# Heavy robot arm for press-brake cells

**Who and why**
- For firms that build press-brake cells for sheet-metal shops. Loading and turning heavy blanks by hand is slow and hurts people.
- Product: a floor-standing six-axis industrial robot arm, delivered ready to tend a press brake. 3,000 a year.

**Performance**
- Payload 165 kg at the tool face, its centre of mass up to 300 mm from that face's centre in any direction.
- Reach 2,655 mm from the upright turning axis to the wrist centre.
- At least 100°/s on the three main axes and 160°/s on the three wrist axes.
- Serves the whole circle, with no dead sector.
- The tool tilts at least 110° either way from the forearm's line, to take sheets from below.
- Returns to a taught point within 0.3 mm.
- Includes a light hand tool for steel, stainless and aluminium parts up to 10 kg with a flat area of 450 × 350 mm.

**Size and mass**
- At most 1,400 kg, dressed.
- Base within 1,000 × 700 mm, mating plugs not counted.
- Up to shoulder height, the turning tail stays within a 650 mm radius.
- Wrist at most 320 mm wide along its tilt axis, hoses not counted.

**Fits to**
- Tool pattern ISO 9409-1-125-6-M10.
- A separate control cabinet: 480 V motor power, 90 V brake supply, 5 V position feedback, 24 V for the hand.
- Air at 6 bar through 10 mm tube.

**Use**
- Two shifts, 5 to 40 °C, oil mist and scale. No grease on the sheets.
- Holds its pose in a power cut, and still knows it after a weekend.
- If a main axis overruns at full load and speed, the arm stops itself and is repaired on site.
- Drives and wrist are exchanged without loosening the floor anchors.

**Maker**
- A machine builder with machining, sheet-metal, welding and assembly shops, and suppliers for castings, forgings, plastics, gears, heat treatment, electronics and standard drives.

# The design

**What the load does to each axis**

The payload weighs 165 × 9.81 = 1,619 N. The tool face stands 215 mm from the wrist centre, so the load's centre can be 515 mm from it.

- J5, and J4 with the wrist bent: 1,619 × 0.515 = 834 N m, plus about 40 for the hand itself.
- J6: 1,619 × 0.3 = 486 N m.
- J3: 1,619 × (1.30 + 0.515) = 2.9 kN m, plus about 1 for the links.
- J2: 1,619 × (2.343 + 0.515) = 4.6 kN m, plus about 4.4 for the links.

The links' shares are estimates, to be tested.

**1. Link lengths that give the reach**

J2 stands 312 mm ahead of J1 and 670 mm up. The lower arm is 1,075 mm; the forearm is offset 225 and 1,280 long. At 76° of lean the reach is 312 + 1,075 sin 76° + √(1,280² + 225²) = 2,655 mm.

**2. Springs carry part of the shoulder's load**

Unaided, J2 would hold 9 kN m. Through 1:201 that is 45 N m at a motor with 30 N m at stall. A counterweight 0.8 m behind the shoulder would need about 650 kg and bring the arm to some 1.7 t. I use a spring balancer.

- Its pivots lie 310 mm behind J1 at shoulder height; its rod pulls on a 220 mm crank of the lower arm.
- Three nested springs, about 70 N/mm together, are squeezed from 535 mm free to 204 mm at full lean: 70 × 331 = 23 kN.
- On a 219 mm lever that gives 5.1 kN m. J2 then keeps about 3.9 of its rated 4.9 kN m. Its worst place is near 35° of lean with the forearm level: an estimated 6.9 kN m, less 2.2 from the springs, leaves 4.7.

**3. Wrist motors stay at the elbow**

Three 10 kg motors at the wrist would add 30 × 9.81 × 1.3 = 380 N m to J3, which has none to spare, and would widen the wrist. They sit at the elbow instead, above its axis. Gears of 36 and 60 teeth drive three concentric tubes through the fixed forearm. Each tube ends in a sliding spline, so the wrist comes off as one unit. The price is coupling: the J5 motor must also follow J4, and the J6 motor both J4 and J5, which the controller compensates.

**4. Six low-lash reducers**

All are bought cycloidal units with their own main bearings and seals; 0.3 mm at this reach leaves no room for ordinary gear play.

| Axis | Overall ratio | Rated, N m | Motor torque at rating, N m | Speed, °/s |
|---|---|---|---|---|
| J1 | 160 | 3,900 | 24 of 30 | 130 |
| J2 | 201 | 4,900 | 24 of 30 | 115 |
| J3 | 185 | 3,700 | 20 of 30 | 125 |
| J4, J5 | 125 | 1,000 | 8 of 12 | 180 |
| J6 | 84 | 600 | 7 of 12 | 260 |

At these speeds every motor stays under 4,000 rpm.

**5. A hollow J1 that turns more than once round**

A motor on the axis would block the cables. Mine stands 150 mm aside and drives a 98-tooth gear round a fixed tube of 75 mm bore. J1 turns ±185°, so a fixed stop would cut the circle short. A pin under the turret swings a pawl to either side instead, and drives it into a crush box just past the range.

**6. Steel boxes that fold in a crash**

- J1: tube 40 × 40 × 4. It folds at an estimated 134 kN over 60 mm, 8 kJ, against about 6.9 kJ in the loaded arm.
- J3: tube 50 × 20 × 3. An estimated 80 kN over 28 mm gives 2.2 kJ against 2 kJ.
- Both demands take the load at the tool face. 300 mm further out it adds ½ × 165 × 2.27² × (3.17² − 2.87²) = 0.8 kJ at J1, which fits with only 4% to spare by estimate, and ½ × 165 × 2.18² × (1.81² − 1.51²) = 0.4 kJ at J3, which doesn't. Load and forearm also fall while J3's box folds, 213 mm from the axis: up to 3.9 kN m × 28/213 = 0.5 kJ more.
- J2 has polyurethane pads, 56 mm across and 25 thick.

The boxes are screwed on and renewed after a crash.

**7. Iron below the elbow, aluminium beyond**

- Base in cast iron; turret and lower arm in ductile iron. The lower arm is a hollow box with 11 mm walls. In an emergency stop it sees up to 12.25 + 5.1 = 17 kN m; on a 242 × 137 mm section with rounded corners that is about 40 MPa, before twist.
- Elbow, forearm and wrist castings in A356, because their weight acts on J2 and J3.
- Sand casting suits 3,000 a year of cored, closed shapes. It asks for draft, machining stock and core openings.

**8. A wrist that fits beside the tooling**

The J5 reducer lies on the tilt axis at one side of the wrist, and the J6 spur gears under a flat cover at the other. Mitre gears take the J5 and J6 drives round their corners. Shims behind them set their mesh.

**9. Grease stays in, cables last**

- Every gear room has O-rings, lip seals or a gasket, and an inlet and an outlet. The forearm seals run at π × 0.06 m × 37.5/s = 7 m/s, so they are FKM on hardened, ground lands.
- The harness rises through J1, runs inside the lower arm and loops to the elbow. Clamps on both sides of J1, J2 and J3 keep the movement off the plugs.
- Two panel sockets carry power and signals. Four D cells keep the encoder counts.
- Air goes to valves beside the elbow, then through a duct on the forearm.

**10. Suction for the hand tool**

A magnet fails on aluminium and most stainless. Four 70 mm cups, spread over 370 × 280 mm, hold about 900 N by estimate, against 98 N for a 10 kg part.

**Making**

- Castings: sand-cast, then machined. The lower arm's two reducer seats are machined in one holding.
- Spur gears: 16MnCr5, hobbed, case-hardened, flanks ground. Mitre gears: cut straight, hardened, lapped in pairs.
- Shafts and tubes: turned, with ground seats.
- Flat covers, brackets and cabinet: laser-cut, folded where needed.
- Encoder caps: injection-moulded.
- Bought: motors with brakes and encoders, reducers, bearings, seals, connectors, valves, cups.

**Assembly and service**

1. Anchor the base; fit crush boxes, pawl and J1 reducer.
2. Lower the turret on. Both J1 screw rows are driven from above, so it lifts off again with the base anchored.
3. Add the J1 motor, J2 reducer, lower arm and J2 motor.
4. Hang on the elbow with its J3 reducer; add the J3 motor.
5. Slide the tube pack into the forearm, bolt that on, and fit the wrist motors.
6. Build the wrist on a bench and slide it onto the splines.
7. Close the balancer in a press; pin it on with the arm upright.
8. Fit panel, cabinet, duct and hand tool; grease and set the zero marks. The harness is drawn in earlier, as the links go together.

**Check against the brief**

- Payload: J4 and J5 hold about 870 of 1,000 N m, J6 490 of 600. J1 bears no weight about its upright axis; its bearing's tilting load is to be checked with the maker. J2 is to be tested, since its worst place leaves only about 4% by estimate. **J3 is missed**: at full stretch with the load 300 mm out it holds some 7% more than its reducer's rating. The motor has margin; the controller must limit such dwells until J3 gets J2's 4,900 N m reducer. That needs larger seats in elbow and lower arm, and hangs some 13 kg more on J2, whose 4% must then be worked out again.
- Reach: met, 2,655 mm.
- Speeds: met by the gearing, lowest 115 and 180°/s against 100 and 160. Lifting at J2's worst place that fast takes 4.7 kN m × 2.0/s = 9.4 kW, and J3 at full stretch 3.9 × 2.2 = 8.6 kW, each from a 5.5 kW motor, so how often they can do so is to be tested.
- Whole circle: met, ±185°.
- Tilt: met, ±125° against 110°.
- Return within 0.3 mm: to be tested.
- Hand tool: about 11 kg, and met by estimate for parts that hang from it, 900 N against 98. **Upright oily parts are missed**: friction near 0.1 holds 0.1 × 900 = 90 N, before any acceleration. Larger or ribbed cups must replace these, and their grip be tested.
- Mass: met on the budget of 1,195 kg, against 1,400; the first arm is to be weighed.
- Base: met, about 851 × 610 mm with battery box, within 1,000 × 700.
- Tail: met, about 585 of 650 mm.
- Wrist width: met, about 285 of 320 mm over the grease nipples.
- Tool pattern, cabinet supplies and air: met, with six M10 on 125 mm, leads for all four voltages and a 10 mm push-in fitting.
- Two shifts, temperature, dirt, grease and the cables' bending life: to be tested.
- Power cut: every motor has a spring-applied brake, whose torque is still to be specified: J2's must hold at least 4.7 kN m / 201 = 23 N m. Holding torque and battery life to be tested.
- Overrun: J1 to be tested, with a small margin, 8 kJ against 7.7; a box that folds further is to be worked out. **J3 is missed** by about 0.7 kJ when the load stands 300 mm out and falls. The larger reducer slows J3 to 115°/s, but not its motor's rotor with an estimated 0.7 kJ: 1.7 × (115/125)² + 0.7 + 0.5 = 2.6 kJ is still too much. The boxes must be longer, which costs J3 a few degrees at either end. **J2 is missed**: the load alone brings ½ × 165 × 5.7² = 2.7 kJ, far too much for one pad. Crush boxes must replace the pads, sized for load, arm, rotor and fall together. The stops on turret and lower arm must bear their folding force, and stand further apart so that J2 keeps the 76° that the reach needs.
- Exchange on site: met; J1's screws are driven from above, the other drives unscrew from the arm, and the wrist slides off its splines.

Other weak spots, still open:

- Straight mitre gears will be loud at full speed: they run at π × 0.07 m × 37.5/s = 8 m/s, where handbooks stop at about 5. Spiral teeth or ground flanks are to be worked out.
- The gripper's hose keeps J4 and J6 from using their full ±360°; the limits to set in the controller are to be found.
- The elbow's stop lug sees about 200 MPa when a box folds: about the alloy's yield, and close to the 230 at which it breaks. A broken lug would let the loaded forearm swing on, so it must be wider, which costs more of J3's range; how much in all is to be worked out.
- The balancer's left ear gives about 0.2 mm at full lean; its fatigue is to be calculated.
- The floor of the turret's motor dish is hard to feed, so first castings are radiographed there.

The model that follows still has the smaller J3 reducer, the short J3 boxes, the J2 pads, the narrow stop lug and the plain cups. All five changes hold up its release: without the first J3 is overloaded at full stretch, without the last an oily part may slip, and without the others the arm may not stop itself after an overrun.

design.py (build123d, millimetres) builds the pieces and their assembly, and ends with product, the parts list, where each made piece names the folder of its shop programs. Its other words: bodies: what moves as one, the first standing still; joins: how the copies of a body hold; joints: a tree, each at 0 in the pose drawn; stops: copies that meet at the end of a range; loops: pins that close a linkage; couples: gears, screws, belts and cables; followers: pushed along until they touch; springs: their two ends; cables: drawn only; order: each copy with the way it comes from, and how far; show: about six seconds of the product at work; stands: false if it is held, hung or bolted down; mounted: what a wall, door or bench holds; prop: only held or worked on; pushed: stays until it is moved on; yearly: how many are made in a year; spec: the ratings, loads, sizes and flows of such a product; drives: what moves each axis; tools: tool points with their payload; unit: two parts of one bought reducer or screw. Part 1 of 5:

FILE: design.py
"""Six-axis industrial robot, 165 kg payload and 2655 mm reach, dressed for tending a press brake."""

import math
from bisect import bisect
from functools import cache
from itertools import accumulate
from typing import NamedTuple

from build123d import *


# ---------------------------------------------------------------- axes and pose
J2_X, J2_Z = 312, 670
ARM_LENGTH = 1075
ELBOW_OFFSET = 225
FOREARM_LENGTH = 1280
FLANGE_DISTANCE = 215
LEAN, DIP, ROLL, TWIST = 44, 24, 180, -25  # lower arm from upright, forearm below level, J4, J6
BEND = 90 + DIP
J3_RANGE, STOP_MARGIN = (-233, 79), 2  # a stop is met that many degrees past the end of a range

STOCK = 3  # machining stock on castings
CAST_ROOM = 3  # at least, between a piece that turns and a cast wall
LEAD_IN, LEAD_IN_ANGLE = 0.8, 30  # chamfer at the mouth of each bore of a seat, and its angle to the axis
LEAD_IN_DEPTH = LEAD_IN / math.tan(math.radians(LEAD_IN_ANGLE))
LEAD_SLOPE, RING_LEAD, PILOT_LEAD, SEAL_LEAD = 3, 0.4, 1, 2.25  # turned lead-in cones rise 1 in 3: this much for a pressed ring, for a pilot, for a seal's lip
RUNNING_PLAY = 0.06  # on the diameter
JOURNAL_OVER = 0.006  # shafts that carry bearings are k5
PITCH = {3: 0.5, 4: 0.7, 5: 0.8, 6: 1, 8: 1.25, 10: 1.5, 12: 1.75, 16: 2}
CLEARANCE = {3: 3.4, 4: 4.5, 5: 5.5, 6: 6.6, 8: 9, 10: 11, 12: 13.5, 16: 17.5}
HEAD = {3: (5.5, 2.5), 4: (7, 3), 5: (8.5, 4), 6: (10, 5), 8: (13, 6), 10: (16, 8), 12: (18, 10), 16: (24, 14)}  # ISO 4762: head, key
WASHER = {8: (8.4, 16, 1.6), 10: (10.5, 20, 2), 12: (13, 24, 2.5)}  # ISO 7089, 300 HV: bore, outside, thickness
HOLD_DOWN = 7  # reamed holes by which fitted screws locate a casting on the mill's plate, from either side
MAIN_DOWEL, WRIST_DOWEL = 12, 8  # ISO 2338, twice as long as thick
DOWEL_PLAY, DOWEL_FLOAT = 0.03, 1  # across a reducer's dowel slot, and each way along it
CORD, CORD_GROOVE = 2, (2.7, 1.6)  # O-ring cord; its groove's width and depth


def spigot(bore):
    """Slides into that bore, with play for the tolerances of both."""
    return bore - round(math.sqrt(bore) / 100, 2)


def interference(d):
    return max(0.02, round(d / 1000 + 0.001, 2))


def pressed(bore):
    """A bush or holder that is pressed into that bore."""
    return bore + interference(bore) + 0.01


def hub_bore(shaft):
    return shaft - interference(shaft)


# ---------------------------------------------------------------- work planes and sketches
def across_x(x, y=0, z=0, way=1):
    return Plane((x, y, z), x_dir=(0, 1, 0), z_dir=(way, 0, 0))


def across_y(y, x=0, z=0, way=-1):
    return Plane((x, y, z), x_dir=(1, 0, 0), z_dir=(0, way, 0))


def across_z(z, x=0, y=0, way=1):
    return Plane((x, y, z), x_dir=(1, 0, 0), z_dir=(0, 0, way))


def polar(radius, angle):
    return radius * math.cos(math.radians(angle)), radius * math.sin(math.radians(angle))


def ring(count, circle, first=None):
    """Points of a bolt circle; the first lies half a step off the axis, or at that angle."""
    return tuple(polar(circle / 2, (180 / count if first is None else first) + 360 * k / count) for k in range(count))


def corners(width, height, u=0, v=0):
    return tuple((u + i * width / 2, v + j * height / 2) for i, j in ((1, 1), (-1, 1), (-1, -1), (1, -1)))


def each(places, piece):
    return [place * piece for place in places]


def outline(points):
    """A sketch through corners (u, v) or (u, v, radius)."""
    spots, marks = [Vector(p[0], p[1]) for p in points], []
    for k, point in enumerate(points):
        here, radius = spots[k], point[2] if len(point) > 2 else 0
        back, on = (spots[k - 1] - here).normalized(), (spots[(k + 1) % len(spots)] - here).normalized()
        half = math.radians(back.get_angle(on)) / 2
        marks.append([here + back * (radius / math.tan(half)), here + (back + on).normalized() * (radius / math.sin(half) - radius), here + on * (radius / math.tan(half))] if radius else [here])
    edges = []
    for mark, following in zip(marks, marks[1:] + marks[:1]):
        edges += [Edge.make_three_point_arc(*mark)] if len(mark) == 3 else []
        edges.append(Edge.make_line(mark[-1], following[0]))
    return Face(Wire(edges))


def oblong(width, height, radius=0, u=0, v=0):
    return outline([(*p, radius) for p in corners(width, height, u, v)])


def octagon(flats, radius=0):
    return outline([(*p, radius) for p in ring(8, flats / math.cos(math.pi / 8))])


def disc(d, u=0, v=0):
    return Face(Wire.make_circle(d / 2, Plane((u, v, 0))))


def belt(*circles):
    """A sketch drawn taut round circles (u, v, radius), given anticlockwise."""
    pairs = list(zip(circles, circles[1:] + circles[:1]))
    leaves = [math.degrees(math.atan2(b[1] - a[1], b[0] - a[0]) - math.acos((a[2] - b[2]) / math.dist(a[:2], b[:2]))) for a, b in pairs]
    rim = lambda c, angle: Vector(c[:2]) + Vector(polar(c[2], angle))
    edges = []
    for k, (a, b) in enumerate(pairs):
        wrap = (leaves[k] - leaves[k - 1]) % 360
        edges += [Edge.make_three_point_arc(rim(a, leaves[k - 1]), rim(a, leaves[k] - wrap / 2), rim(a, leaves[k])), Edge.make_line(rim(a, leaves[k]), rim(b, leaves[k]))]
    return Face(Wire(edges))


# ---------------------------------------------------------------- features
class Holes(NamedTuple):
    """A pattern drilled into the plane `at`. A tapped hole's depth is that of its thread; sink: a counterbore's diameter and depth."""
    name: str
    at: Plane
    points: tuple
    d: float
    depth: float
    tapped: bool = False
    through: bool = False
    sink: tuple = ()
    reamed: bool = False

    @property
    def drill(self):
        return self.d - PITCH[self.d] if self.tapped else self.d

    @property
    def drilled(self):
        return self.depth + (2 * PITCH[self.d] if self.tapped and not self.through else 0)


class Seat(NamedTuple):
    """A face machined out to the diameter `face`, and bores (diameter, depth) below it; `opening` is the cored hole where they end."""
    name: str
    at: Plane
    face: float
    bores: tuple
    opening: float


class Flats(NamedTuple):
    """Rectangular pads, milled flat."""
    name: str
    at: Plane
    points: tuple
    width: float
    height: float


class Turned(NamedTuple):
    """A turned piece along z: (diameter, z) corners of its outside and of its bore, both by rising z; grooves in the outside are (diameter, from, to)."""
    outside: tuple
    bore: tuple = ()
    grooves: tuple = ()


def hold_down_holes(at, points, depth):
    return Holes("hold-down holes", at, points, HOLD_DOWN, depth, through=True, reamed=True)


def dowel_holes(at, d, *points):
    """Each takes half of a pressed dowel."""
    return Holes("dowel", at, points, d, d + 1, reamed=True)


def zero_hole(at):
    """One stands on each side of a joint: at the joint's zero the two pins of the mastering gauge go into them."""
    return Holes("mastering hole", at, ((0, 0),), 5, 7, reamed=True)


def grease_port(at, wall, thread=8):
    return Holes("grease port", at, ((0, 0),), thread, wall, tapped=True, through=True)


def plugged_hole(at, thread=8):
    return Holes("plugged hole", at, ((0, 0),), thread, thread + 4, tapped=True)


def steps(start, *lengths, edge=0.5):
    """Corners of a stepped round from z = start, by (diameter, z where it ends), with both ends chamfered; a negative edge opens a bore's mouths.
    Two more sizes give a length lead-in cones of that rise, at its start and at its end."""
    points = []
    for k, (d, end, *leads) in enumerate(lengths):
        for z, inward, rise, free in zip((start, end), (1, -1), leads or (0, 0), (k == 0, k == len(lengths) - 1)):
            cut, run = (math.copysign(rise, edge), LEAD_SLOPE * rise) if rise else (edge * free, abs(edge))
            points += [(d - 2 * cut, z), (d, z + inward * run)][::inward] if cut else [(d, z)]
        start = end
    return tuple(points)


def bored(start, *lengths):
    return steps(start, *lengths, edge=-0.5)


def pad(at, sketch, height, edge=0, taper=0, mode=Mode.ADD):
    """Extrudes a sketch from a plane; edge rounds both ends, or only the far one of a drafted pad."""
    sketch = sketch if sketch.normal_at().Z * height > 0 else -sketch
    solid = extrude(at * sketch, abs(height), mode=Mode.PRIVATE).solid()
    level = lambda shape: at.to_local_coords(shape.center()).Z / height
    if taper:
        solid = solid.draft([f for f in solid.faces() if 0.01 < level(f) < 0.99], Plane(at.origin, z_dir=at.z_dir * height), taper)
    if edge:
        solid = solid.fillet(edge, [e for e in solid.edges() if level(e) > 0.99 or level(e) < 0.01 and not taper])
    add(solid, mode=mode)


def pocket(at, sketch, height, edge=0, taper=0):
    pad(at, sketch, height, edge, taper, Mode.SUBTRACT)


def spin(at, profile, mode=Mode.ADD):
    """Revolves corners (radius, z) or (radius, z, fillet) about the plane's normal."""
    revolve(at * (Plane.XZ * outline(profile)), Axis(at.origin, at.z_dir), mode=mode)


def turn(piece):
    inside = piece.bore or ((0, piece.outside[0][1]), (0, piece.outside[-1][1]))
    spin(Plane.XY, [(d / 2, z) for d, z in (*piece.outside, *inside[::-1])])
    for d, start, end in piece.grooves:
        spin(Plane.XY, [(d / 2, start), (d, start), (d, end), (d / 2, end)], Mode.SUBTRACT)


def drill(*patterns):
    tools = []
    for holes in patterns:
        r, core = holes.d / 2, holes.drill / 2
        mouth = [(holes.sink[0] / 2, 0.5), (holes.sink[0] / 2, -holes.sink[1]), (r, -holes.sink[1])] if holes.sink else [(r, 0.5)]
        under = [(core, -holes.depth), (core, -holes.drilled)] if holes.drilled > holes.depth else []
        tip = holes.drilled + (0 if holes.through else core * math.tan(math.radians(31)))
        tool = Solid.revolve(Plane.XZ * outline([(0, 0.5), *mouth, (r, -holes.depth), *under, (0, -tip)]), 360, Axis.Z)
        tools += [holes.at.location * Pos(*p) * tool for p in holes.points]
    add(tools, mode=Mode.SUBTRACT)


def machine(*seats):
    for seat in seats:
        profile = [(0, STOCK + 1), (seat.face / 2, STOCK + 1), (seat.face / 2, 0)] if seat.face else [(0, 0)]
        top = 0
        for d, depth in seat.bores:
            profile += [(d / 2 + LEAD_IN, -top), (d / 2, -top - LEAD_IN_DEPTH), (d / 2, -depth)]
            top = depth
        spin(seat.at, [*profile, (0, -top)], Mode.SUBTRACT)


def face_off(*pads):
    for flats in pads:
        for u, v in flats.points:
            pocket(flats.at, oblong(flats.width, flats.height, 0, u, v), STOCK + 1)


def back_face(at, root, rim):
    """The back of a cast flange, faced for its screw heads."""
    spin(at, [(root / 2, 0), (rim / 2 + 1, 0), (rim / 2 + 1, 2 * STOCK), (root / 2, 2 * STOCK)], Mode.SUBTRACT)


def face_groove(at, bore):
    """For an O-ring of that bore."""
    spin(at, corners(CORD_GROOVE[0], 2 * CORD_GROOVE[1], (bore + CORD) / 2), Mode.SUBTRACT)


def blend(builder, radius):
    """Fillets the creases that the last feature made."""
    fillet(builder.edges(Select.NEW), radius)


# ---------------------------------------------------------------- sculpted bodies
def section(x, y0, y1, z0, z1, n, mid, slope):
    """The outline across X at x: y0 to y1 wide at height mid, z0 to z1 high. n: 2 an ellipse, 3 full, 6 nearly square; (above, below) if they differ. Both halves lean in from mid by slope, the draft."""
    y, half, edges = (y0 + y1) / 2, (y1 - y0) / 2, []
    for high, power in zip((z1 - mid, z0 - mid), n if isinstance(n, tuple) else (n, n)):
        lean = min(slope * abs(high), 0.6 * half)
        turns = [k * math.pi / 400 for k in range(401)]
        rise = [abs(math.sin(t)) ** (2 / power) if 0 < k < 400 else 0 for k, t in enumerate(turns)]
        fine = [Vector(x, y + (half - lean * r) * math.copysign(abs(math.cos(t)) ** (2 / power), math.cos(t)), mid + high * r) for t, r in zip(turns, rise)]
        run = [0, *accumulate((b - a).length for a, b in zip(fine, fine[1:]))]
        spots = [(bisect(run, s := run[-1] * k / 12) - 1, s) for k in range(1, 12)]
        points = [fine[0], *(fine[i] + (fine[i + 1] - fine[i]) * ((s - run[i]) / (run[i + 1] - run[i])) for i, s in spots), fine[-1]]
        ways = [Vector(0, -lean, way * high).normalized() * (run[-1] / 12) for way in (1, -1)]
        edges.append(Edge.make_spline(points, ways, parameters=list(range(13)), scale=False))
    return Wire(edges)


def even(rows):
    """Rows at even steps, on curves that pass through the given ones and never overshoot them: a loft through uneven sections bulges."""
    flat = [(*r[:5], *(r[5] if isinstance(r[5], tuple) else (r[5], r[5])), r[6]) for r in rows]
    steps = [math.hypot(b[0] - a[0], max(abs(v - u) for u, v in zip(a[1:5], b[1:5]))) for a, b in zip(flat, flat[1:])]
    rates = [[(v - u) / h for u, v in zip(a, b)] for a, b, h in zip(flat, flat[1:], steps)]
    slopes = [rates[0], *([2 * p * q / (p + q) if p * q > 0 else 0 for p, q in zip(a, b)] for a, b in zip(rates, rates[1:])), rates[-1]]
    out, count = [], round(sum(steps) / 40)
    for i in range(count):
        s, k = i * sum(steps) / (count - 1), 0
        while k < len(steps) - 1 and s > steps[k]:
            s, k = s - steps[k], k + 1
        t, h = s / steps[k], steps[k]
        r = [(1 + 2 * t) * (1 - t) ** 2 * a + t * (1 - t) ** 2 * h * p + t * t * (3 - 2 * t) * b + t * t * (t - 1) * h * q for a, b, p, q in zip(flat[k], flat[k + 1], slopes[k], slopes[k + 1])]
        out.append((*r[:5], (r[5], r[6]), r[7]))
    return out


def sculpted(rows, wall=0, draft=2):
    """Sections along X through rows (x, y0, y1, z0, z1, fullness, parting); with a wall, those of the room inside."""
    rows = [(x, y0 + wall, y1 - wall, z0 + wall, z1 - wall, n, mid) for x, y0, y1, z0, z1, n, mid in rows]
    return [section(*row, math.tan(math.radians(draft))) for row in even(rows)]


# ---------------------------------------------------------------- servo motors (z = 0 is the mounting face, the shaft points to +z)
class Motor(NamedTuple):
    name: str
    size: float
    length: float
    flange: float
    pilot: float
    circle: float
    screw: int
    shaft: float
    reach: float
    key: tuple  # width, height over the shaft
    end_screw: int
    bearing: tuple  # outside diameter, width
    seal: tuple  # DIN 3760: outside diameter, width
    rotor: float  # diameter over the magnets
    stator: float  # diameter over the laminations
    end_winding: float  # length beyond each end of the lamination stack
    dome: float
    kg: float


MAIN_MOTOR = Motor("AC servo motor 480 V 5.5 kW 30 N m 4000 rpm, with FKM shaft seal, 90 V brake and absolute encoder", 174, 200, 18, 114.3, 200, 12, 32, 58, (10, 3), 10, (72, 17), (47, 7), 106, 156, 14, 96, 24)
WRIST_MOTOR = Motor("AC servo motor 480 V 2.5 kW 12 N m 4000 rpm, with FKM shaft seal, 90 V brake and absolute encoder", 130, 160, 12, 110, 145, 8, 24, 28, (8, 3), 8, (52, 15), (40, 7), 76, 118, 8, 84, 10)
AIR_GAP = 0.6
PILOT_HEIGHT = 5
ENCODER = (60, 30)
BLIND_KEYWAY = 30  # as deep as a pinion's keyway can be broached
DRAW_BOLT_WEB = 32  # between the end of a main motor's shaft and the head of the bolt that holds its gear
CAP_RIM, CAP_HEIGHT, CAP_WALL, CAP_DRAFT = 10, 42, 2.5, 3
CAP_EDGE, CAP_BLEND, CAP_FOOT_BLEND = 4, 2, 1.5  # outside radii: of its edges, where hood and bosses meet the dome, and where all meet the rim
POWER_SOCKET, SIGNAL_SOCKET = (-11, 30), (17, 18)  # place across the motor's side, diameter
SOCKET_HEIGHT, SOCKET_BACK = 12, 30
PLUG_RISE, PLUG_REACH, PLUG_SETTING = 22, 38, 35


def motor_bolts(m, at, depth, through=False):
    return Holes("motor screws", at, ring(4, m.circle), m.screw, depth, tapped=True, through=through)


def cap_bolts(m):
    return Holes("cap screws", across_z(-m.length, way=-1), ring(4, m.size - 22), 4, 10, tapped=True)


def shaft_bolt(m):
    return Holes("pinion screw", across_z(m.reach), ((0, 0),), m.end_screw, 22, tapped=True)


def socket(m, which):
    return Plane((which[0], -m.size / 2 - SOCKET_HEIGHT, SOCKET_BACK - m.length), x_dir=(0, 0, 1), z_dir=(0, -1, 0))


def make_motor_frame(m):
    room, seat, width, seal_floor = m.stator / 2, m.bearing[0] / 2, m.bearing[1], PILOT_HEIGHT - m.seal[1]
    with BuildPart() as frame:
        pad(Plane.XY, oblong(m.size, m.size, 10), -m.flange)
        pad(across_z(-m.flange), octagon(m.size - 4, 4), m.flange + 58 - m.length)
        pad(across_z(-m.length), octagon(m.size, 4), 58)
        spin(Plane.XY, [(0, 0), (spigot(m.pilot) / 2, 0), (spigot(m.pilot) / 2, PILOT_HEIGHT - 1), (m.pilot / 2 - 1, PILOT_HEIGHT), (0, PILOT_HEIGHT)])
        for which in (POWER_SOCKET, SIGNAL_SOCKET):
            pad(socket(m, which), disc(which[1]), -SOCKET_HEIGHT - 1)
            pocket(socket(m, which), disc(which[1] - 6), -10)
            pad(socket(m, which), oblong(3, 2, 0, which[1] / 2 - 3), -10)  # keying rib
        pocket(across_z(seal_floor), disc(m.seal[0]), m.seal[1])
        spin(Plane.XY, [(0, seal_floor), (m.shaft / 2 + 0.5, seal_floor), (m.shaft / 2 + 0.5, -4), (seat, -4), (seat, -4 - width), (room, -4 - width), (room, width + 4 - m.length),
                        (seat, width + 4 - m.length), (seat, 4 - m.length), (6, 4 - m.length), (6, -m.length), (0, -m.length)], Mode.SUBTRACT)
        face_groove(Plane.XY, face_ring(m))
        drill(Holes("flange", Plane.XY, ring(4, m.circle), CLEARANCE[m.screw], m.flange, through=True), cap_bolts(m))
    return frame.part


def face_ring(m):
    return round(m.pilot) + 6


def make_sleeve(bore, outside, start, end):
    with BuildPart() as sleeve:
        spin(Plane.XY, [(bore / 2, start), (outside / 2, start), (outside / 2, end), (bore / 2, end)])
    return sleeve.part


def make_motor_stator(m):  # lamination stack with its end windings
    gap, back, front, rear = m.rotor / 2 + AIR_GAP, m.stator / 2, -m.bearing[1] - 7, 58 - m.length
    end = m.end_winding
    with BuildPart() as stator:
        spin(Plane.XY, [(gap, front - end), (gap + 4, front - end), (gap + 4, front, 5), (back - 5, front, 5), (back - 5, front - end), (back, front - end),
                        (back, rear + end), (back - 5, rear + end), (back - 5, rear, 5), (gap + 4, rear, 5), (gap + 4, rear + end), (gap, rear + end)])
    return stator.part


def make_motor_rotor(m):
    r, front, rear = m.shaft / 2, -m.bearing[1] - 4.1, m.bearing[1] + 4.1 - m.length
    stack_front, stack_rear = front - 3 - m.end_winding, 58 + m.end_winding - m.length
    with BuildPart() as rotor:
        spin(Plane.XY, [(0, m.reach), (r - 1, m.reach), (r, m.reach - 1), (r, front), (r + 4, front), (r + 4, stack_front), (m.rotor / 2, stack_front), (m.rotor / 2, stack_rear),
                        (r + 4, stack_rear), (r + 4, rear), (r, rear), (r, 5 - m.length), (5, 5 - m.length), (5, -m.length - 15), (0, -m.length - 15)])
        pad(across_z(8), oblong(2 * m.key[1], m.key[0], 0, r), min(m.reach - 10, BLIND_KEYWAY - 2))  # DIN 6885 key
        drill(shaft_bolt(m))
    return rotor.part


def make_motor_bearing(m):
    return make_sleeve(m.shaft + RUNNING_PLAY, m.bearing[0], -4 - m.bearing[1], -4)


def make_motor_seal(m):  # keeps the gears' grease from the windings and the brake
    return Pos(0, 0, PILOT_HEIGHT - m.seal[1]) * make_lip_seal(m.shaft, *m.seal)


def make_motor_brake(m):  # spring-applied
    return make_sleeve(m.shaft + 9, m.stator, m.bearing[1] + 4 - m.length, 54 - m.length)


def make_encoder():
    with BuildPart() as encoder:
        spin(Plane.XY, [(5.2, 0), (ENCODER[0] / 2, 0), (ENCODER[0] / 2, ENCODER[1], 3), (0, ENCODER[1]), (0, 16), (5.2, 16)])
    return encoder.part


def cap_skin(m, wall=0):
    """The encoder cap's outside, or with a wall the room under it."""
    with BuildPart() as skin:
        pad(Plane.XY, octagon(m.dome - 2 * wall, 16 - wall), CAP_HEIGHT - wall, 6 - wall, 3 * CAP_DRAFT)
        pad(Plane.XY, oblong(34 - 2 * wall, 40 - 2 * wall, 7 - wall, 0, m.dome / 2 - 6), CAP_HEIGHT - 14 - wall, CAP_EDGE - wall, CAP_DRAFT)  # over the encoder's lead
        blend(skin, CAP_BLEND + wall)
        for u, v in ring(4, m.dome - 4):  # over its screws
            pad(Plane.XY, disc(15 - 2 * wall, u, v), CAP_HEIGHT - 20 - wall, CAP_EDGE - wall, CAP_DRAFT)
            blend(skin, CAP_BLEND + wall)
        pad(Plane.XY, octagon(m.size - 2 * wall, 8 - wall), CAP_RIM - wall, CAP_EDGE - wall, CAP_DRAFT)
        blend(skin, CAP_FOOT_BLEND + wall)
        for u, v in cap_bolts(m).points:  # wells for the screw heads
            spin(across_z(CAP_WALL - wall, u, v), [(0, 0), (4 + wall * 0.8, 0), (4.6 + wall * 0.8, CAP_RIM), (0, CAP_RIM)], Mode.SUBTRACT)
    return skin.part


def make_encoder_cap(m):
    with BuildPart() as cap:
        add(cap_skin(m))
        add(cap_skin(m, CAP_WALL), mode=Mode.SUBTRACT)
        drill(Holes("screws", across_z(CAP_WALL), cap_bolts(m).points, CLEARANCE[4], CAP_WALL, through=True))
    return cap.part


def make_main_encoder_cap():
    return make_encoder_cap(MAIN_MOTOR)


def make_wrist_encoder_cap():
    return make_encoder_cap(WRIST_MOTOR)


def make_plug(d):
    """An angled push-pull plug; its lead leaves along +x, and it keys in three settings."""
    with BuildPart() as plug:
        spin(Plane.XY, [(0, -9), (d / 2 - 3, -9), (d / 2 - 3, 0), (d / 2 + 1, 0), (d / 2 + 1, 8), (d / 2 - 1, 8), (d / 2 - 1, PLUG_RISE + d / 2, d / 5), (0, PLUG_RISE + d / 2)])
        spin(across_x(0, 0, PLUG_RISE), [(0, 0), (d / 2 - 3, 0), (d / 2 - 3, PLUG_REACH - 12), (d / 2 - 2, PLUG_REACH - 12), (d / 2 - 2, PLUG_REACH, 2), (0, PLUG_REACH)])
        for angle in (-PLUG_SETTING, 0, PLUG_SETTING):
            pocket(Plane.XY, Rot(0, 0, angle) * oblong(3.4, 2.2, 0, d / 2 - 3), -9)
    return plug.part


# ---------------------------------------------------------------- cycloidal reducers (z = 0 is the carrier's face; main bearings and seal inside)
class Reducer(NamedTuple):
    name: str
    ratio: float
    length: float
    outside: float
    pilot: float
    carrier: float
    flange: tuple  # from, to
    case_screws: tuple  # count, circle, thread
    carrier_screws: tuple
    gear: float  # diameter of the input gear
    hollow: float
    kg: tuple  # case, carrier, input gear

    @property
    def ring(self):
        """Bore of the O-ring on the pilot."""
        return self.pilot - 3.6

    @property
    def dowel(self):
        return MAIN_DOWEL if self.case_screws[2] > 8 else WRIST_DOWEL


J1_REDUCER = Reducer("hollow cycloidal reducer 3900 N m 1:36", 36, 88, 440, 355, 330, (12, 62), (16, 400, 12), (12, 270, 16), 150, 88, (36, 43, 4))
J2_REDUCER = Reducer("cycloidal reducer 4900 N m 1:201", 201, 137, 325, 284, 250, (30, 62), (16, 305, 12), (12, 200, 16), 52, 0, (19, 36, 2.4))
J3_REDUCER = Reducer("cycloidal reducer 3700 N m 1:185", 185, 131, 295, 253, 222, (28, 58), (16, 274, 12), (12, 176, 16), 52, 0, (15, 27, 2.8))
J4_REDUCER = Reducer("hollow cycloidal reducer 1000 N m 1:75", 75, 95, 228, 190, 174, (37, 65), (12, 210, 8), (8, 154, 10), 60, 38, (5, 10, 1))
J5_REDUCER = Reducer("cycloidal reducer 1000 N m 1:75", 75, 80, 200, 168, 132, (44, 64), (12, 184, 8), (12, 104, 10), 48, 0, (6, 6.8, 0.6))
J6_REDUCER = Reducer("cycloidal reducer 600 N m 1:81", 81, 62, 183, 150, 124, (18, 38), (12, 167, 8), (12, 100, 8), 28, 0, (3.6, 5.1, 0.2))
CASE_SETBACK = 10  # the carrier stands this far out of the case
CASE_SEAT_DEPTH = 36  # the seats of J2 and J3 reach past the case screws' holes; only then does the cored room widen
J1_FACE, J2_FACE, J3_FACE = 200, 140, 150  # the carriers' faces: z, y, y
J4_FACE, J5_FACE, J6_FACE = -225, -52, 200  # from the wrist centre: x, y, x
J5_SPIGOT, J5_SCREW_SEAT, J5_END_PLATE, J6_RECESS = 76, 66, 4, 60
J5_COVER_RING, J1_CARRIER_SINK = 67.5, 22
J1_CASE_ANGLES = (36, 48, 60, 76, 92, 108, 122, 134, 144, 154, 206, 216, 226, 236, 303, 311)  # where a key reaches the turret's deck from above
J1_CASE_THREADS = Holes("reducer case screws", across_z(J1_REDUCER.flange[1]), tuple(polar(J1_REDUCER.case_screws[1] / 2, a) for a in J1_CASE_ANGLES), J1_REDUCER.case_screws[2], 24, tapped=True)
TUBE_RING, J1_INNER_RING, J1_OUTER_RING, J2_HUB_RING, J3_HUB_RING, WRIST_RING = 90, 220, 310, 164, 140, 120  # O-rings on the faces of the carriers that grease can pass
CARRIER_RINGS = {J1_REDUCER: (TUBE_RING, J1_INNER_RING, J1_OUTER_RING), J2_REDUCER: (J2_HUB_RING,), J3_REDUCER: (J3_HUB_RING,), J4_REDUCER: (WRIST_RING,), J5_REDUCER: (WRIST_RING,)}
# fresh grease enters on the motor's side, and drives the old through the reducer and out of its carrier's face
GREASE_WAY, OUTLET, J1_DRAIN_ANGLE, J1_DRAIN_RADIUS = 14, 12, 60, J1_REDUCER.carrier_screws[1] / 2
CARRIER_WAYS = {J1_REDUCER: (polar(J1_DRAIN_RADIUS, J1_DRAIN_ANGLE),), **dict.fromkeys((J2_REDUCER, J3_REDUCER), ring(3, 100))}


def case_bolts(r, at, depth, through=False):
    return Holes("reducer case screws", at, ring(*r.case_screws[:2]), r.case_screws[2], depth, tapped=True, through=through)


def case_dowel(r, at):
    return dowel_holes(at, r.dowel, (-r.case_screws[1] / 2, 0))


def carrier_dowel(r, at):
    return dowel_holes(at, r.dowel, (r.carrier_screws[1] / 2, 0))


def dowel_slot(holes):
    """The radial slot in a reducer that slides over such a dowel: the pilot centres it, and the dowel only sets its angle."""
    (u, v), = holes.points
    pocket(holes.at, belt(*((u + end * DOWEL_FLOAT, v, (holes.d + DOWEL_PLAY) / 2) for end in (1, -1))), -holes.depth)


def carrier_points(r):
    """J5 has no screws over the bore of the wrist's neck."""
    return tuple(p for p in ring(*r.carrier_screws[:2]) if r is not J5_REDUCER or p[0] > -45)


def carrier_threads(r):
    return Holes("carrier screws", across_z(0, way=-1), carrier_points(r), r.carrier_screws[2], 2 * r.carrier_screws[2], tapped=True)


def carrier_holes(r, at, depth, sink):
    thread = r.carrier_screws[2]
    return Holes("reducer carrier screws", at, carrier_points(r), CLEARANCE[thread], depth, through=True, sink=(HEAD[thread][0] + 1, sink) if sink else ())


def waist(r, play):
    """The line along which case and carrier bear on each other."""
    lip, deep = r.carrier / 2 + play, r.carrier / 2 - 4 + play
    return [(lip, r.length * 0.45 + play), (deep, r.length * 0.45 + play), (deep, r.length * 0.75 - play), (lip, r.length * 0.75 - play)]


def make_reducer_case(r):
    pilot, lip, (start, end) = spigot(r.pilot) / 2, (r.carrier + RUNNING_PLAY) / 2, r.flange
    thread = r.case_screws[2]
    with BuildPart() as case:
        spin(Plane.XY, [(lip, CASE_SETBACK), (pilot - 1, CASE_SETBACK), (pilot, CASE_SETBACK + 1), (pilot, start), (r.outside / 2, start, 1), (r.outside / 2, end, 1), (pilot, end),
                        (pilot, r.length - 9), (pilot - 1, r.length - 8), (lip, r.length - 8), *waist(r, RUNNING_PLAY / 2)[::-1]])
        spin(Plane.XY, corners(2 * CORD_GROOVE[1], CORD_GROOVE[0], r.pilot / 2, pilot_ring(r)), Mode.SUBTRACT)
        if r is J5_REDUCER:  # the case is the output here, and closes round the input gear
            spin(Plane.XY, corners(2 * CORD_GROOVE[1], CORD_GROOVE[0], r.pilot / 2, J5_COVER_RING), Mode.SUBTRACT)
            spin(across_z(r.length), [(lip + 1, -9), (pilot - 3, -9), (lip + 5, 0), (r.gear / 2 + 0.5, 0), (r.gear / 2 + 0.5, 1 - J5_END_PLATE), (lip + 1, 1 - J5_END_PLATE)])
            drill(Holes("driver holes", across_z(r.length), ring(*r.carrier_screws[:2], 180 / r.carrier_screws[0] + BEND), 18, J5_END_PLATE, through=True))
        drill(J1_CASE_THREADS if r is J1_REDUCER else Holes("case screws", across_z(start, way=-1), ring(*r.case_screws[:2]), CLEARANCE[thread], end - start, through=True))
        dowel_slot(case_dowel(r, across_z(start, way=-1) if r is J5_REDUCER else across_z(end)))
    return case.part


def pilot_ring(r):
    """Where the O-ring lies on the pilot that enters the casting."""
    return r.flange[0] - 7 if r is J5_REDUCER else r.flange[1] + 7


def gear_line(r, play):
    side, start, end = r.gear / 2 + play, r.length * 0.7 - play, r.length * 0.85 + play
    return [] if r in (J2_REDUCER, J3_REDUCER) else [(side, start), (side + 4, start), (side + 4, end), (side, end)]


def make_reducer_carrier(r):
    side, lip, nose = (r.gear + RUNNING_PLAY) / 2, r.carrier / 2, spigot(r.carrier) / 2
    bore = {J1_REDUCER: CABLE_TUBE_D / 2, J5_REDUCER: side}.get(r, r.hollow / 2)
    back, floor = (r.length - J5_END_PLATE, []) if r is J5_REDUCER else (r.length, [(side, r.length / 2 - 1), (bore, r.length / 2 - 1)])
    with BuildPart() as carrier:
        spin(Plane.XY, [(bore, 0), (nose - 1, 0), (nose, 1), (nose, CASE_SETBACK), (lip, CASE_SETBACK), *waist(r, 0), (lip, back), (side, back), *gear_line(r, RUNNING_PLAY / 2)[::-1], *floor])
        if r is J5_REDUCER:  # bolted through, and centred by a spigot
            spin(Plane.XY, [(26, 0), (26, -5), (J5_SPIGOT / 2 - 1, -5), (spigot(J5_SPIGOT) / 2, -4), (spigot(J5_SPIGOT) / 2, 0)])
            drill(carrier_holes(r, across_z(r.length), r.length, r.length - J5_SCREW_SEAT))
        elif r is J1_REDUCER:  # bolted through, from above
            drill(carrier_holes(r, across_z(r.length), r.length, J1_CARRIER_SINK), TUBE_THREADS)
        else:
            drill(carrier_threads(r))
        dowel_slot(carrier_dowel(r, across_z(0, way=-1)))
        if r in CARRIER_WAYS:
            drill(Holes("grease ways", across_z(r.length), CARRIER_WAYS[r], GREASE_WAY, r.length, through=True))
        for size in CARRIER_RINGS.get(r, ()):
            face_groove(Plane.XY, size)
        if r is J6_REDUCER:
            pocket(Plane.XY, disc(J6_RECESS), 4)
    return carrier.part


def make_j1_input_gear():
    r = J1_REDUCER
    with BuildPart() as gear:
        spin(Plane.XY, [(r.hollow / 2, r.length / 2), (r.gear / 2, r.length / 2), *gear_line(r, 0), (r.gear / 2, CENTRE_GEAR_Z - J1_FACE), (r.hollow / 2, CENTRE_GEAR_Z - J1_FACE)])
        pocket(CENTRE_GEAR_THREADS.at, disc(CENTRE_SPIGOT), -5)
        drill(CENTRE_GEAR_THREADS)
    return gear.part


def make_main_input_gear(r, motor_face):
    """The input gear of J2 or J3: its keyed socket is drawn onto the end of the motor's shaft by a bolt."""
    m, hole = MAIN_MOTOR, CLEARANCE[MAIN_MOTOR.end_screw] / 2
    floor = motor_face - m.reach
    with BuildPart() as gear:
        spin(Plane.XY, [(9, r.length / 2), (r.gear / 2 - 1, r.length / 2), (r.gear / 2, r.length / 2 + 1), (r.gear / 2, motor_face - 7), (m.shaft / 2 + 1, motor_face - 7), (m.shaft / 2, motor_face - 8),
                        (m.shaft / 2, floor), (hole, floor), (hole, floor - DRAW_BOLT_WEB), (9, floor - DRAW_BOLT_WEB)])
        pocket(across_z(floor), keyway(m.shaft, m.key), m.reach)
    return gear.part


def make_j4_input_gear():
    """Hollow, with a splined stub for the J4 tube."""
    r, spline = J4_REDUCER, J4_SPLINE._replace(start=J4_FACE - J4_SPLINE.end, end=J4_FACE - J4_SPLINE.start)
    with BuildPart() as gear:
        spin(Plane.XY, [(r.hollow / 2, r.length / 2), (r.gear / 2, r.length / 2), *gear_line(r, 0), (r.gear / 2, r.length), (spline.root / 2 - 0.2, r.length), (spline.root / 2 - 0.2, spline.start),
                        (spline.tip / 2, spline.start), (spline.tip / 2, spline.end - LEAD_SLOPE * spline.nose), (spline.tip / 2 - spline.nose, spline.end), (r.hollow / 2, spline.end)])
        cut_teeth(spline)
    return gear.part


def make_stub_input_gear(r, stub, shoulder, end):
    """The input gear of J5 or J6, with a keyed stub from z = shoulder to end."""
    bore, far, way = r.hollow / 2, r.length / 2 if end > 0 else r.length - 2, 1 if end > 0 else -1
    with BuildPart() as gear:
        spin(Plane.XY, [(bore, far), (r.gear / 2, far), *gear_line(r, 0)[::way], (r.gear / 2, shoulder), (stub / 2, shoulder), (stub / 2, end - way * 0.5), (stub / 2 - 0.5, end), (bore, end)])
        pocket(key_seat(stub, end - 9 * way).floor, key_slot(KEY_LENGTH), 10)
    return gear.part


# ---------------------------------------------------------------- standard parts
BEARINGS = {"6820": (100, 125, 13), "6816": (80, 100, 10), "6012": (60, 95, 18), "6010": (50, 80, 16), "6808": (40, 52, 7), "6907": (35, 55, 10), "6804": (20, 32, 7), "6802": (15, 24, 5),
            "6201": (12, 32, 10), "3201": (12, 32, 15.9), "NKIA5901": (12, 24, 16)}  # all with C3 clearance
BEARING_KINDS = {"3201": "sealed double-row angular-contact ball bearing", "NKIA5901": "needle roller and angular-contact ball bearing",
                 **dict.fromkeys(("6010", "6808", "6804", "6802", "6201"), "sealed deep-groove ball bearing")}
SLIDING = ("6820", "6816", "6010")  # their outer rings slide into the housing; in the aluminium, retaining compound keeps the 6816 from creeping
J1_SEAL, J5_SEAL, FOREARM_SEAL = (85, 110, 12), (80, 95, 8), (60, 80, 8)  # DIN 3760 lip seals; those of the forearm run at 7 m/s, and are of FKM
CIRCLIPS = {15: (14.3, 1, 2.2), 50: (47, 2, 5.1), 60: (57, 2, 5.8)}  # DIN 471, by shaft: groove, thickness, width
KEY, KEY_DEPTH, KEY_LENGTH = (4, 1.5), 2.5, 14  # DIN 6885 A 4 x 4: width and height over the shaft, depth in the shaft
SHIM = 0.5  # DIN 988, behind each mitre gear: picked from 0.3 to 0.7 to set its backlash and contact


class KeySeat(NamedTuple):
    floor: Plane
    length: float


def journal(size):
    return BEARINGS[size][0] + JOURNAL_OVER


def housing_bore(size):
    """For that bearing's outer ring: H7 if it slides in, N7 in the castings, K6 in the small steel housings."""
    outside = BEARINGS[size][1]
    return outside + (0.025 if size in SLIDING else -0.02 if outside > 60 else -0.005)


def circlip_groove(shaft, face):
    """For a circlip that lies under z = face."""
    d, thick, _ = CIRCLIPS[shaft]
    return d, face - thick - 0.1, face


def make_circlip(shaft):
    d, thick, width = CIRCLIPS[shaft]
    with BuildPart() as clip:
        spin(Plane.XY, corners(width, thick, (d + width) / 2, -thick / 2))
        pocket(Plane.XY, oblong(d, width, 0, d / 2), -thick)
    return clip.part


def make_dowel(d):
    return make_turned(Turned(steps(0, (d, 2 * d), edge=d / 10)))


def make_washer(d):
    return make_sleeve(*WASHER[d][:2], 0, WASHER[d][2])


def ball_track(size, play):
    bore, outside, width = BEARINGS[size]
    land, crest = bore / 2 + (outside - bore) * (0.36 if play else 0.14), bore / 2 + (outside - bore) * 0.41 + play
    return [(land, 0), (land, width / 4 - play), (crest, width / 4 - play), (crest, width * 0.75 + play), (land, width * 0.75 + play), (land, width)]


def make_inner_ring(size):
    bore, _, width = BEARINGS[size]
    with BuildPart() as inner:
        spin(Plane.XY, [(bore / 2, 0), *ball_track(size, 0), (bore / 2, width)])
    return inner.part


def make_outer_ring(size):
    _, outside, width = BEARINGS[size]
    with BuildPart() as outer:
        spin(Plane.XY, [(outside / 2, 0, 0.5), *ball_track(size, RUNNING_PLAY / 2), (outside / 2, width, 0.5)])
    return outer.part


def make_lip_seal(shaft, outside, width):
    lip, back = shaft / 2, outside / 2
    with BuildPart() as seal:
        spin(Plane.XY, [(lip + 1.5, 0), (back, 0, 0.5), (back, width), (back - 2, width), (back - 2, 2), (lip + 3, 2), (lip + 2.5, width - 1), (lip + 1, width - 1), (lip, width - 2), (lip, width - 3)])
    return seal.part


def make_o_ring(bore):
    with BuildPart() as o_ring:
        Torus((bore + CORD) / 2, CORD / 2)
    return o_ring.part


@cache
def make_cap_screw(d, length):
    head, key = HEAD[d]
    with BuildPart() as screw:
        spin(Plane.XY, [(0, -length), (d / 2 - 0.5, -length), (d / 2, 0.5 - length), (d / 2, 0), (head / 2, 0), (head / 2, d * 0.9), (head / 2 - d * 0.1, d), (0, d)])
        pocket(across_z(d), outline(ring(6, key / math.cos(math.pi / 6))), -0.55 * d)
    return screw.part


def key_slot(length):
    return belt((0, (KEY[0] - length) / 2, KEY[0] / 2), (0, (length - KEY[0]) / 2, KEY[0] / 2))


def key_seat(shaft, z):
    """A key's pocket, on the +x side of a shaft along z."""
    return KeySeat(across_x(shaft / 2 - KEY_DEPTH, 0, z), KEY_LENGTH)


def keyway_top(bore, key):
    return bore / 2 + key[1] + 0.3


def keyway(bore, key=KEY):
    return oblong(keyway_top(bore, key), key[0], 0, keyway_top(bore, key) / 2)


def make_key():
    with BuildPart() as key:
        pad(Plane.XY, key_slot(KEY_LENGTH), KEY_DEPTH + KEY[1])
    return key.part


def make_screw_plug(d):
    with BuildPart() as plug:
        turn(Turned(steps(-d, (d, 0))))
        pocket(Plane.XY, outline(ring(6, d / 2 / math.cos(math.pi / 6))), -d / 2)
    return plug.part


def make_grease_nipple():  # DIN 71412 A, M8
    with BuildPart() as nipple:
        spin(Plane.XY, [(0, -6), (4, -6), (4, 0), (3, 4), (2.2, 7), (3.3, 8.5), (2.2, 11), (0, 11)])
        pad(Plane.XY, outline(ring(6, 11.5)), 4)
    return nipple.part


# ---------------------------------------------------------------- crush boxes of the J1 and J3 stops
class CrushBox(NamedTuple):
    """A length of mild-steel box section, lying on z = 0 with its tail against x = 0. It bears the drive's peak torque; in a crash it folds at a steady force, and is renewed."""
    width: float
    height: float
    wall: float
    length: float
    screw: int
    setback: float  # of the screw, from the tail

    @property
    def holes(self):
        """For the screw's head and its shank; the first fold starts at them."""
        return [Holes(name, across_z(z), ((self.setback, 0),), d, self.wall, through=True)
                for name, z, d in (("driver hole", self.height, HEAD[self.screw][0] + 1), ("screw", self.wall, CLEARANCE[self.screw]))]

    def thread(self, at):
        return Holes("crush box screw", at, ((self.setback, 0),), self.screw, 2 * self.screw + 1, tapped=True)


J1_CRUSH = CrushBox(40, 40, 4, 100, 10, 14)  # 134 kN over 60 mm, 8 kJ: stretched out with 165 kg at 130 deg/s, the arm brings 6.9 kJ
J3_CRUSH = CrushBox(50, 20, 3, 42, 5, 7)  # 80 kN over 28 mm, 2.2 kJ: with 165 kg at 125 deg/s, forearm and motor bring 2 kJ


def make_crush_box(box):
    tail = across_x(0, 0, box.height / 2)
    with BuildPart() as tube:
        pad(tail, oblong(box.width, box.height, 2 * box.wall), box.length)
        pocket(tail, oblong(box.width - 2 * box.wall, box.height - 2 * box.wall, box.wall), box.length)
        drill(*box.holes)
    return tube.part


def make_j1_crush_box():
    return make_crush_box(J1_CRUSH)


def make_j3_crush_box():
    return make_crush_box(J3_CRUSH)


# ---------------------------------------------------------------- base
BASE_LENGTH, BASE_WIDTH, BASE_PLATE, BASE_BLOCK, BASE_TOP, BASE_ROOF, BASE_RELIEF = 660, 610, 45, 150, 208, 164, 4
BASE_NOTCH, BASE_WALL = 135, 18
BOX_BACK, BOX_WIDTH, BOX_TOP = -440, 330, 205
PANEL_PLANE = across_x(BOX_BACK, 0, 106, way=-1)
PANEL_SIZE, PANEL_OPENING = (300, 176), (256, 132)
BASE_SEAT = Seat("J1 carrier seat", across_z(BASE_TOP), 455, ((J1_REDUCER.carrier, BASE_TOP - J1_FACE),), 200)
BASE_THREADS = Holes("J1 carrier screws", across_z(J1_FACE), carrier_points(J1_REDUCER), J1_REDUCER.carrier_screws[2], 27, tapped=True)
OUTLET_RADIUS, DRAIN_DROP, DRAIN_D = 234, 16, 10  # the J1 grease leaves through a boss on the collar
J1_OUTLET = Holes("J1 grease outlet", Plane(Rot(0, 0, J1_DRAIN_ANGLE) * across_x(OUTLET_RADIUS, 0, J1_FACE - DRAIN_DROP).location), ((0, 0),), OUTLET, 16, tapped=True)
J1_DRAIN = Holes("grease drain", BASE_THREADS.at, CARRIER_WAYS[J1_REDUCER], GREASE_WAY, DRAIN_DROP + DRAIN_D / 2 + 1)
J1_DRAIN_WAY = Holes("grease way", J1_OUTLET.at, ((0, 0),), DRAIN_D, OUTLET_RADIUS - J1_DRAIN_RADIUS)
BASE_DOWEL, BASE_ZERO = carrier_dowel(J1_REDUCER, across_z(J1_FACE)), zero_hole(across_y(228, 0, 197, 1))
BASE_FEET = Flats("feet", across_z(0, way=-1), corners(520, 424), 130, 130)
FLOOR_HOLES = Holes("M20 floor bolts", across_z(BASE_PLATE), corners(580, 430) + corners(480, 500), 24, BASE_PLATE, through=True, sink=(44, 2))
PANEL_THREADS = Holes("panel screws", PANEL_PLANE, corners(280, 156), 6, 12, tapped=True)
BASE_HOLES = hold_down_holes(across_z(BASE_BLOCK), corners(280, 520), BASE_WALL)
CLAMP_SCREWS = ((-26, 0), (26, 0))
BASE_CLAMP_THREADS = [Holes("harness clamp", Plane((-270, y, BASE_BLOCK - BASE_WALL), x_dir=(0, 1, 0), z_dir=(0, 0, -1)), CLAMP_SCREWS, 6, 12, tapped=True) for y in (-20, -92)]
BASE_PADS = Holes("equipment pad", across_z(BOX_TOP), ((-377, -60), (-377, 60)), 12, 18, tapped=True)
BOX_SIDE_PADS = [Holes("equipment pad", across_y(way * (BOX_WIDTH / 2 - 2.5), -377, 109, way), ((0, -30), (0, 30)), 12, 20, tapped=True) for way in (-1, 1)]
EARTH_SEAT = Seat("bare face for the earth lug", across_z(BASE_ROOF + 2, -145, 84, -1), 44, (), 0)
BASE_EARTH = Holes("earth screw", EARTH_SEAT.at, ((0, 0),), 6, 12, tapped=True)
# J1 goes more than once round: a pin under the turret swings a pawl to either side, and from 187 degrees on drives it into a crush box that a cast lug backs
PAWL, PAWL_TAIL, PAWL_PIVOT, PAWL_SWING, PAWL_STRIKE = (205, 50, 40), 25, 32, 55, 94
PAWL_SHANK, PAWL_SOCKET = 30, 44
PAWL_SEAT = Seat("pawl boss", Plane((-262, 0, BASE_TOP), x_dir=(-1, 0, 0)), 82, ((PAWL_SHANK, PAWL_SOCKET + 1),), 0)
PAWL_BORE = Seat("pivot", across_z(PAWL[2]), 0, ((PAWL_PIVOT, PAWL[2] + 1),), 0)
PAWL_PIN = Turned(steps(-PAWL_SOCKET, (pressed(PAWL_SHANK), 0, PILOT_LEAD, 0), (PAWL_PIVOT - 0.1, PAWL[2] + 0.3), (42, PAWL[2] + 7)))
J1_STOP_PLANES = {way: Plane(PAWL_SEAT.at.location * Rot(0, 0, way * PAWL_SWING) * Pos(PAWL_STRIKE, way * (PAWL[1] / 2 + J1_CRUSH.length)) * Rot(0, 0, -way * 90)) for way in (-1, 1)}
J1_CRUSH_THREADS = [J1_CRUSH.thread(at) for at in J1_STOP_PLANES.values()]
LUG_LENGTH, LUG_HEIGHT, LUG_LEDGE, LUG_SIDE = 70, 42, 36, 30
LUG_CUT = (LUG_LEDGE + 4, 2 * LUG_SIDE + 8)  # ledge and face of the lug are milled


def base_cross(inset):
    """The raised block, with its corners left out for the floor bolts."""
    x, y = BASE_LENGTH / 2 - 4 - inset, BASE_WIDTH / 2 - 4 - inset
    quarter = [(x, y - BASE_NOTCH, 22), (x - BASE_NOTCH, y - BASE_NOTCH, 30), (x - BASE_NOTCH, y, 22)]
    return outline([(i * u, j * v, r) for i, j in ((1, 1), (-1, 1), (-1, -1), (1, -1)) for u, v, r in quarter[::i * j]])

@cache
def base_skin():
    under = across_z(BASE_RELIEF)
    with BuildPart() as base:
        pad(under, base_cross(0), BASE_BLOCK - BASE_RELIEF, 12, 2)
        spin(Plane.XY, [(0, BASE_BLOCK - 20), (256, BASE_BLOCK - 20), (254, BASE_BLOCK + 4, 4), (230, BASE_BLOCK + 18, 25), (226, BASE_TOP + STOCK), (0, BASE_TOP + STOCK)])
        pad(under, oblong(BASE_LENGTH, BASE_WIDTH, 35), BASE_PLATE - BASE_RELIEF, 2, 2)
        pad(under, oblong(170, BOX_WIDTH, 22, BOX_BACK + 75), BOX_TOP - BASE_RELIEF, 10, 2)  # connector box
        pocket(PANEL_PLANE, oblong(400, 300), 20)
        for x, y in BASE_FEET.points:
            pad(under, oblong(124, 124, 25, x, y), -BASE_RELIEF - STOCK, taper=5)
        for angle in (-90, 0, 90):
            pad(across_z(BASE_BLOCK - 4), Rot(0, 0, angle) * oblong(70, 150, 12, (BASE_WIDTH if angle else BASE_LENGTH) / 2 - 58), 9, 2, 8)
        pad(PAWL_SEAT.at.offset(STOCK), disc(PAWL_SEAT.face - 6), BASE_BLOCK - BASE_TOP - 2 * STOCK)
        pad(J1_OUTLET.at, disc(24), -14, 1.5)
        for way, at in J1_STOP_PLANES.items():  # stop lugs, each on a web that joins it to the collar
            for front, near, far, top in ((LUG_LEDGE, 56, 26, -STOCK), (LUG_LEDGE, 26, 11, STOCK), (STOCK, 25, 11, LUG_HEIGHT)):
                plan = outline([(u, way * v, 3) for u, v in ((front, -near), (front, LUG_SIDE), (-LUG_LENGTH, LUG_SIDE), (-LUG_LENGTH, -far))])
                pad(at.offset(top), plan, BASE_BLOCK - BASE_WALL - BASE_TOP - top)
        pocket(across_x(BASE_LENGTH / 2 + 1), oblong(46, 130, 8), -40)  # slot in the front wall
        pocket(under, base_cross(BASE_WALL), BASE_BLOCK - BASE_RELIEF - BASE_WALL, 10, 2)
        spin(Plane.XY, [(0, 100), (215, 100), (205, BASE_ROOF, 15), (103, BASE_ROOF), (100, BASE_TOP + STOCK), (0, BASE_TOP + STOCK)], Mode.SUBTRACT)
        for x, y in BASE_THREADS.points:  # bosses keep the threads blind
            pad(across_z(BASE_ROOF, x, y), disc(36), -8, 3, 10)
    return base.part


def base_tunnel():
    """The connector box's room and the cable way from it."""
    with BuildPart() as tunnel:
        pad(PANEL_PLANE.offset(10), oblong(*PANEL_OPENING, 15), -135, 5)
        pad(across_x(BOX_BACK + 100, 0, 87), oblong(250, 86, 15), 56)
    return tunnel.part


def make_base():
    with BuildPart() as base:
        add(base_skin())
        add(base_tunnel(), mode=Mode.SUBTRACT)
        face_off(BASE_FEET)
        for at in J1_STOP_PLANES.values():
            pocket(at, oblong(*LUG_CUT, 0, LUG_CUT[0] / 2), LUG_HEIGHT)
        machine(BASE_SEAT, PAWL_SEAT, EARTH_SEAT)
        drill(BASE_THREADS, FLOOR_HOLES, PANEL_THREADS, BASE_PADS, *BOX_SIDE_PADS, BASE_HOLES, *BASE_CLAMP_THREADS, BASE_DOWEL, BASE_ZERO, BASE_EARTH, *J1_CRUSH_THREADS, J1_DRAIN, J1_OUTLET)
        drill(J1_DRAIN_WAY)
    return base.part


# ---------------------------------------------------------------- turret
TURRET_FACE = J1_FACE + J1_REDUCER.flange[1]
SKIRT_TOP, GEAR_ROOF, DECK_UNDER, DECK_TOP = 290, 330, 352, 374
J1_MOTOR_Y, J1_MOTOR_Z = -150, 496
J2_MOTOR_Y, DISH_RIM, DISH_FLOOR = -88, -100, -32
J2_CASE_Y = J2_FACE - J2_REDUCER.flange[1]
DRUM_R = 220
PIVOT_X, BALANCER_Y, EAR_GAP, EAR = -310, 190, 310, 60
EAR_FACE = EAR_GAP / 2 + EAR + 3
WALL_Y, DECK_LEFT = BALANCER_Y - EAR_GAP / 2 - EAR, BALANCER_Y + EAR_FACE
EAR_GUSSETS, GUSSET_THICK = ((83, 400), (120, 455)), 24  # under the deck, from the skirt out to each foot of the left ear: angle, reach
STOP_RADIUS, LUG_ANGLE, HORN_ANGLE = 262, 46, 124  # the lug meets the horn's pad 2 degrees past J2's forward limit
BACK_LUG_ANGLE, POST_ANGLE = 252, 190  # and a second lug the pad of a post on the deck, 2 degrees past the backward limit
STOP_PAD = (56, 25)
HORN_PLANE = Plane(Pos(J2_X, 44, J2_Z) * Rot(0, HORN_ANGLE - 90, 0) * Pos(STOP_RADIUS, 0, -STOP_PAD[1]))
POST_PLANE = Plane(Pos(J2_X, 112, J2_Z) * Rot(0, POST_ANGLE - 90, 0) * Pos(STOP_RADIUS, 0, STOP_PAD[1]) * Rot(180, 0, 0))
STOP_PIN_D, STOP_PIN_SOCKET, STOP_PIN_BOSS = 50, 54, 45
STOP_PIN_SEAT = Seat("J1 stop pin bore", across_z(TURRET_FACE, 355, way=-1), 2 * STOP_PIN_BOSS, ((STOP_PIN_D, STOP_PIN_SOCKET),), STOP_PIN_D - 2 * STOCK)
STOP_PIN = Turned(steps(-STOP_PIN_SOCKET, (pressed(STOP_PIN_D), TURRET_FACE - BASE_TOP - 3, PILOT_LEAD, 0), edge=1))  # no shoulder where it is bent most: 500 MPa at the crush box's peak force
WEB_PLANE, WEB_THICK = across_y(WALL_Y + 32), 16
CLAMP_PLATE_PLANE, CLAMP_PLATE_SIZE = WEB_PLANE.shift_origin((10, WEB_PLANE.origin.Y, 575)), (96, 92, 2)
TURRET_CLAMPS = [across_z(DECK_TOP, 110, 250), WEB_PLANE.shift_origin((0, WEB_PLANE.origin.Y, 548))]  # for the arm harness; for the leads of J1 and J2, on their plate
CORE_HOLE, CORE_PLUG = across_y(DISH_RIM, 199, 468), 62

J1_CASE_SEAT = Seat("J1 case seat", across_z(TURRET_FACE, way=-1), 452, ((J1_REDUCER.pilot, 20),), 344)
J1_BEARING_SEAT = Seat("centre gear bearing and seal", across_z(GEAR_ROOF, way=-1), 0, ((housing_bore("6820"), 14), (J1_SEAL[1], 30)), 94)
J1_MOTOR_SEAT = Seat("J1 motor seat", across_z(J1_MOTOR_Z, 0, J1_MOTOR_Y), 0, ((MAIN_MOTOR.pilot, 6),), 86)
J1_PINION_SEAT = Seat("J1 pinion bearing", across_z(DECK_TOP, 0, J1_MOTOR_Y), 0, ((housing_bore("6010"), 27),), 74)
J1_MOTOR_FACE = Flats("J1 motor face", J1_MOTOR_SEAT.at, ((0, 0),), 184, 184)
J2_CASE_SEAT = Seat("J2 case seat", across_y(J2_CASE_Y, J2_X, J2_Z, 1), 340, ((J2_REDUCER.pilot, CASE_SEAT_DEPTH),), 278)
J2_MOTOR_SEAT = Seat("J2 motor seat", across_y(J2_MOTOR_Y, J2_X, J2_Z), 246, ((MAIN_MOTOR.pilot, 6),), 100)
EAR_SEATS = [Seat("balancer pin bore", across_y(BALANCER_Y + way * EAR_FACE, PIVOT_X, J2_Z, way), 102, ((50, EAR + 4),), 44) for way in (-1, 1)]
J1_CASE_BOLTS = Holes("J1 case screws", across_z(DECK_TOP), J1_CASE_THREADS.points, CLEARANCE[J1_CASE_THREADS.d], DECK_TOP - TURRET_FACE, through=True, sink=(20, 12))
J2_CASE_THREADS = case_bolts(J2_REDUCER, J2_CASE_SEAT.at, 26)
J1_CASE_DOWEL, J2_CASE_DOWEL = case_dowel(J1_REDUCER, J1_CASE_SEAT.at), case_dowel(J2_REDUCER, J2_CASE_SEAT.at)
TURRET_ZEROS = [zero_hole(across_y(280, 0, 276, 1)), zero_hole(across_z(J2_Z + DRUM_R - 0.5, J2_X, J2_CASE_Y - 16))]
J1_MOTOR_THREADS = motor_bolts(MAIN_MOTOR, J1_MOTOR_SEAT.at, 22, through=True)
J2_MOTOR_THREADS = motor_bolts(MAIN_MOTOR, J2_MOTOR_SEAT.at, 26)
EAR_THREADS = [Holes("pin screws", seat.at, ring(4, 74), 6, 14, tapped=True) for seat in EAR_SEATS]
J2_GREASE = Holes("J2 grease inlets", across_y(DISH_FLOOR, J2_X, J2_Z), ring(2, 218, 0), 8, 24, tapped=True, through=True)
J1_GREASE = Holes("J1 grease inlets", across_z(DECK_TOP), ((-118, -95), (-130, 70)), 8, DECK_TOP - GEAR_ROOF, tapped=True, through=True)
J1_SIDE_GREASE = grease_port(Plane(Rot(0, 0, -21) * across_x(218, 0, 312).location), 50)
DECK_HOLES = hold_down_holes(across_z(DECK_TOP), ((-215, 300), (150, 300), (-190, -245), (215, -195)), DECK_TOP - DECK_UNDER)
WEB_HOLES = hold_down_holes(WEB_PLANE, corners(200, 90, -25, 655), WEB_THICK)
DECK_PAD_FACES = Flats("equipment pads", across_y(-298, 0, 361), ((-142.5, 0), (142.5, 0)), 94, 38)
DECK_PADS = Holes("equipment pads", DECK_PAD_FACES.at, tuple((u + 25 * k, v) for u, v in DECK_PAD_FACES.points for k in (-1, 0, 1)), 12, 20, tapped=True)
WALL_PADS = Holes("equipment pad", across_y(WALL_Y - 10), ((-245, 752), (-195, 752), (-145, 752), (-255, 570)), 12, 18, tapped=True)
BAR_PADS = Holes("equipment pad", across_y(WALL_Y), ((-70, 757), (-25, 757)), 8, 14, tapped=True)
DECK_PLUG, J1_VENT = plugged_hole(across_y(-288, 0, 363)), grease_port(across_y(J1_MOTOR_Y - 58, 0, 395), 16)
LEG_PLUG = plugged_hole(Plane(Pos(405, -80, 473) * Rot(0, 119, 0) * Rot(18, 0, 0)), 12)
PEDESTAL_RIB = 14
PEDESTAL_PLUGS = Holes("plugged holes", across_y(J1_MOTOR_Y - PEDESTAL_RIB / 2), ((-83, 390), (-75, 454)), 12, PEDESTAL_RIB, tapped=True, through=True)
CLAMP_PLATE_THREADS = Holes("clamp plate screws", CLAMP_PLATE_PLANE, ((-28, 2), (-28, 34)), 6, 10, tapped=True)
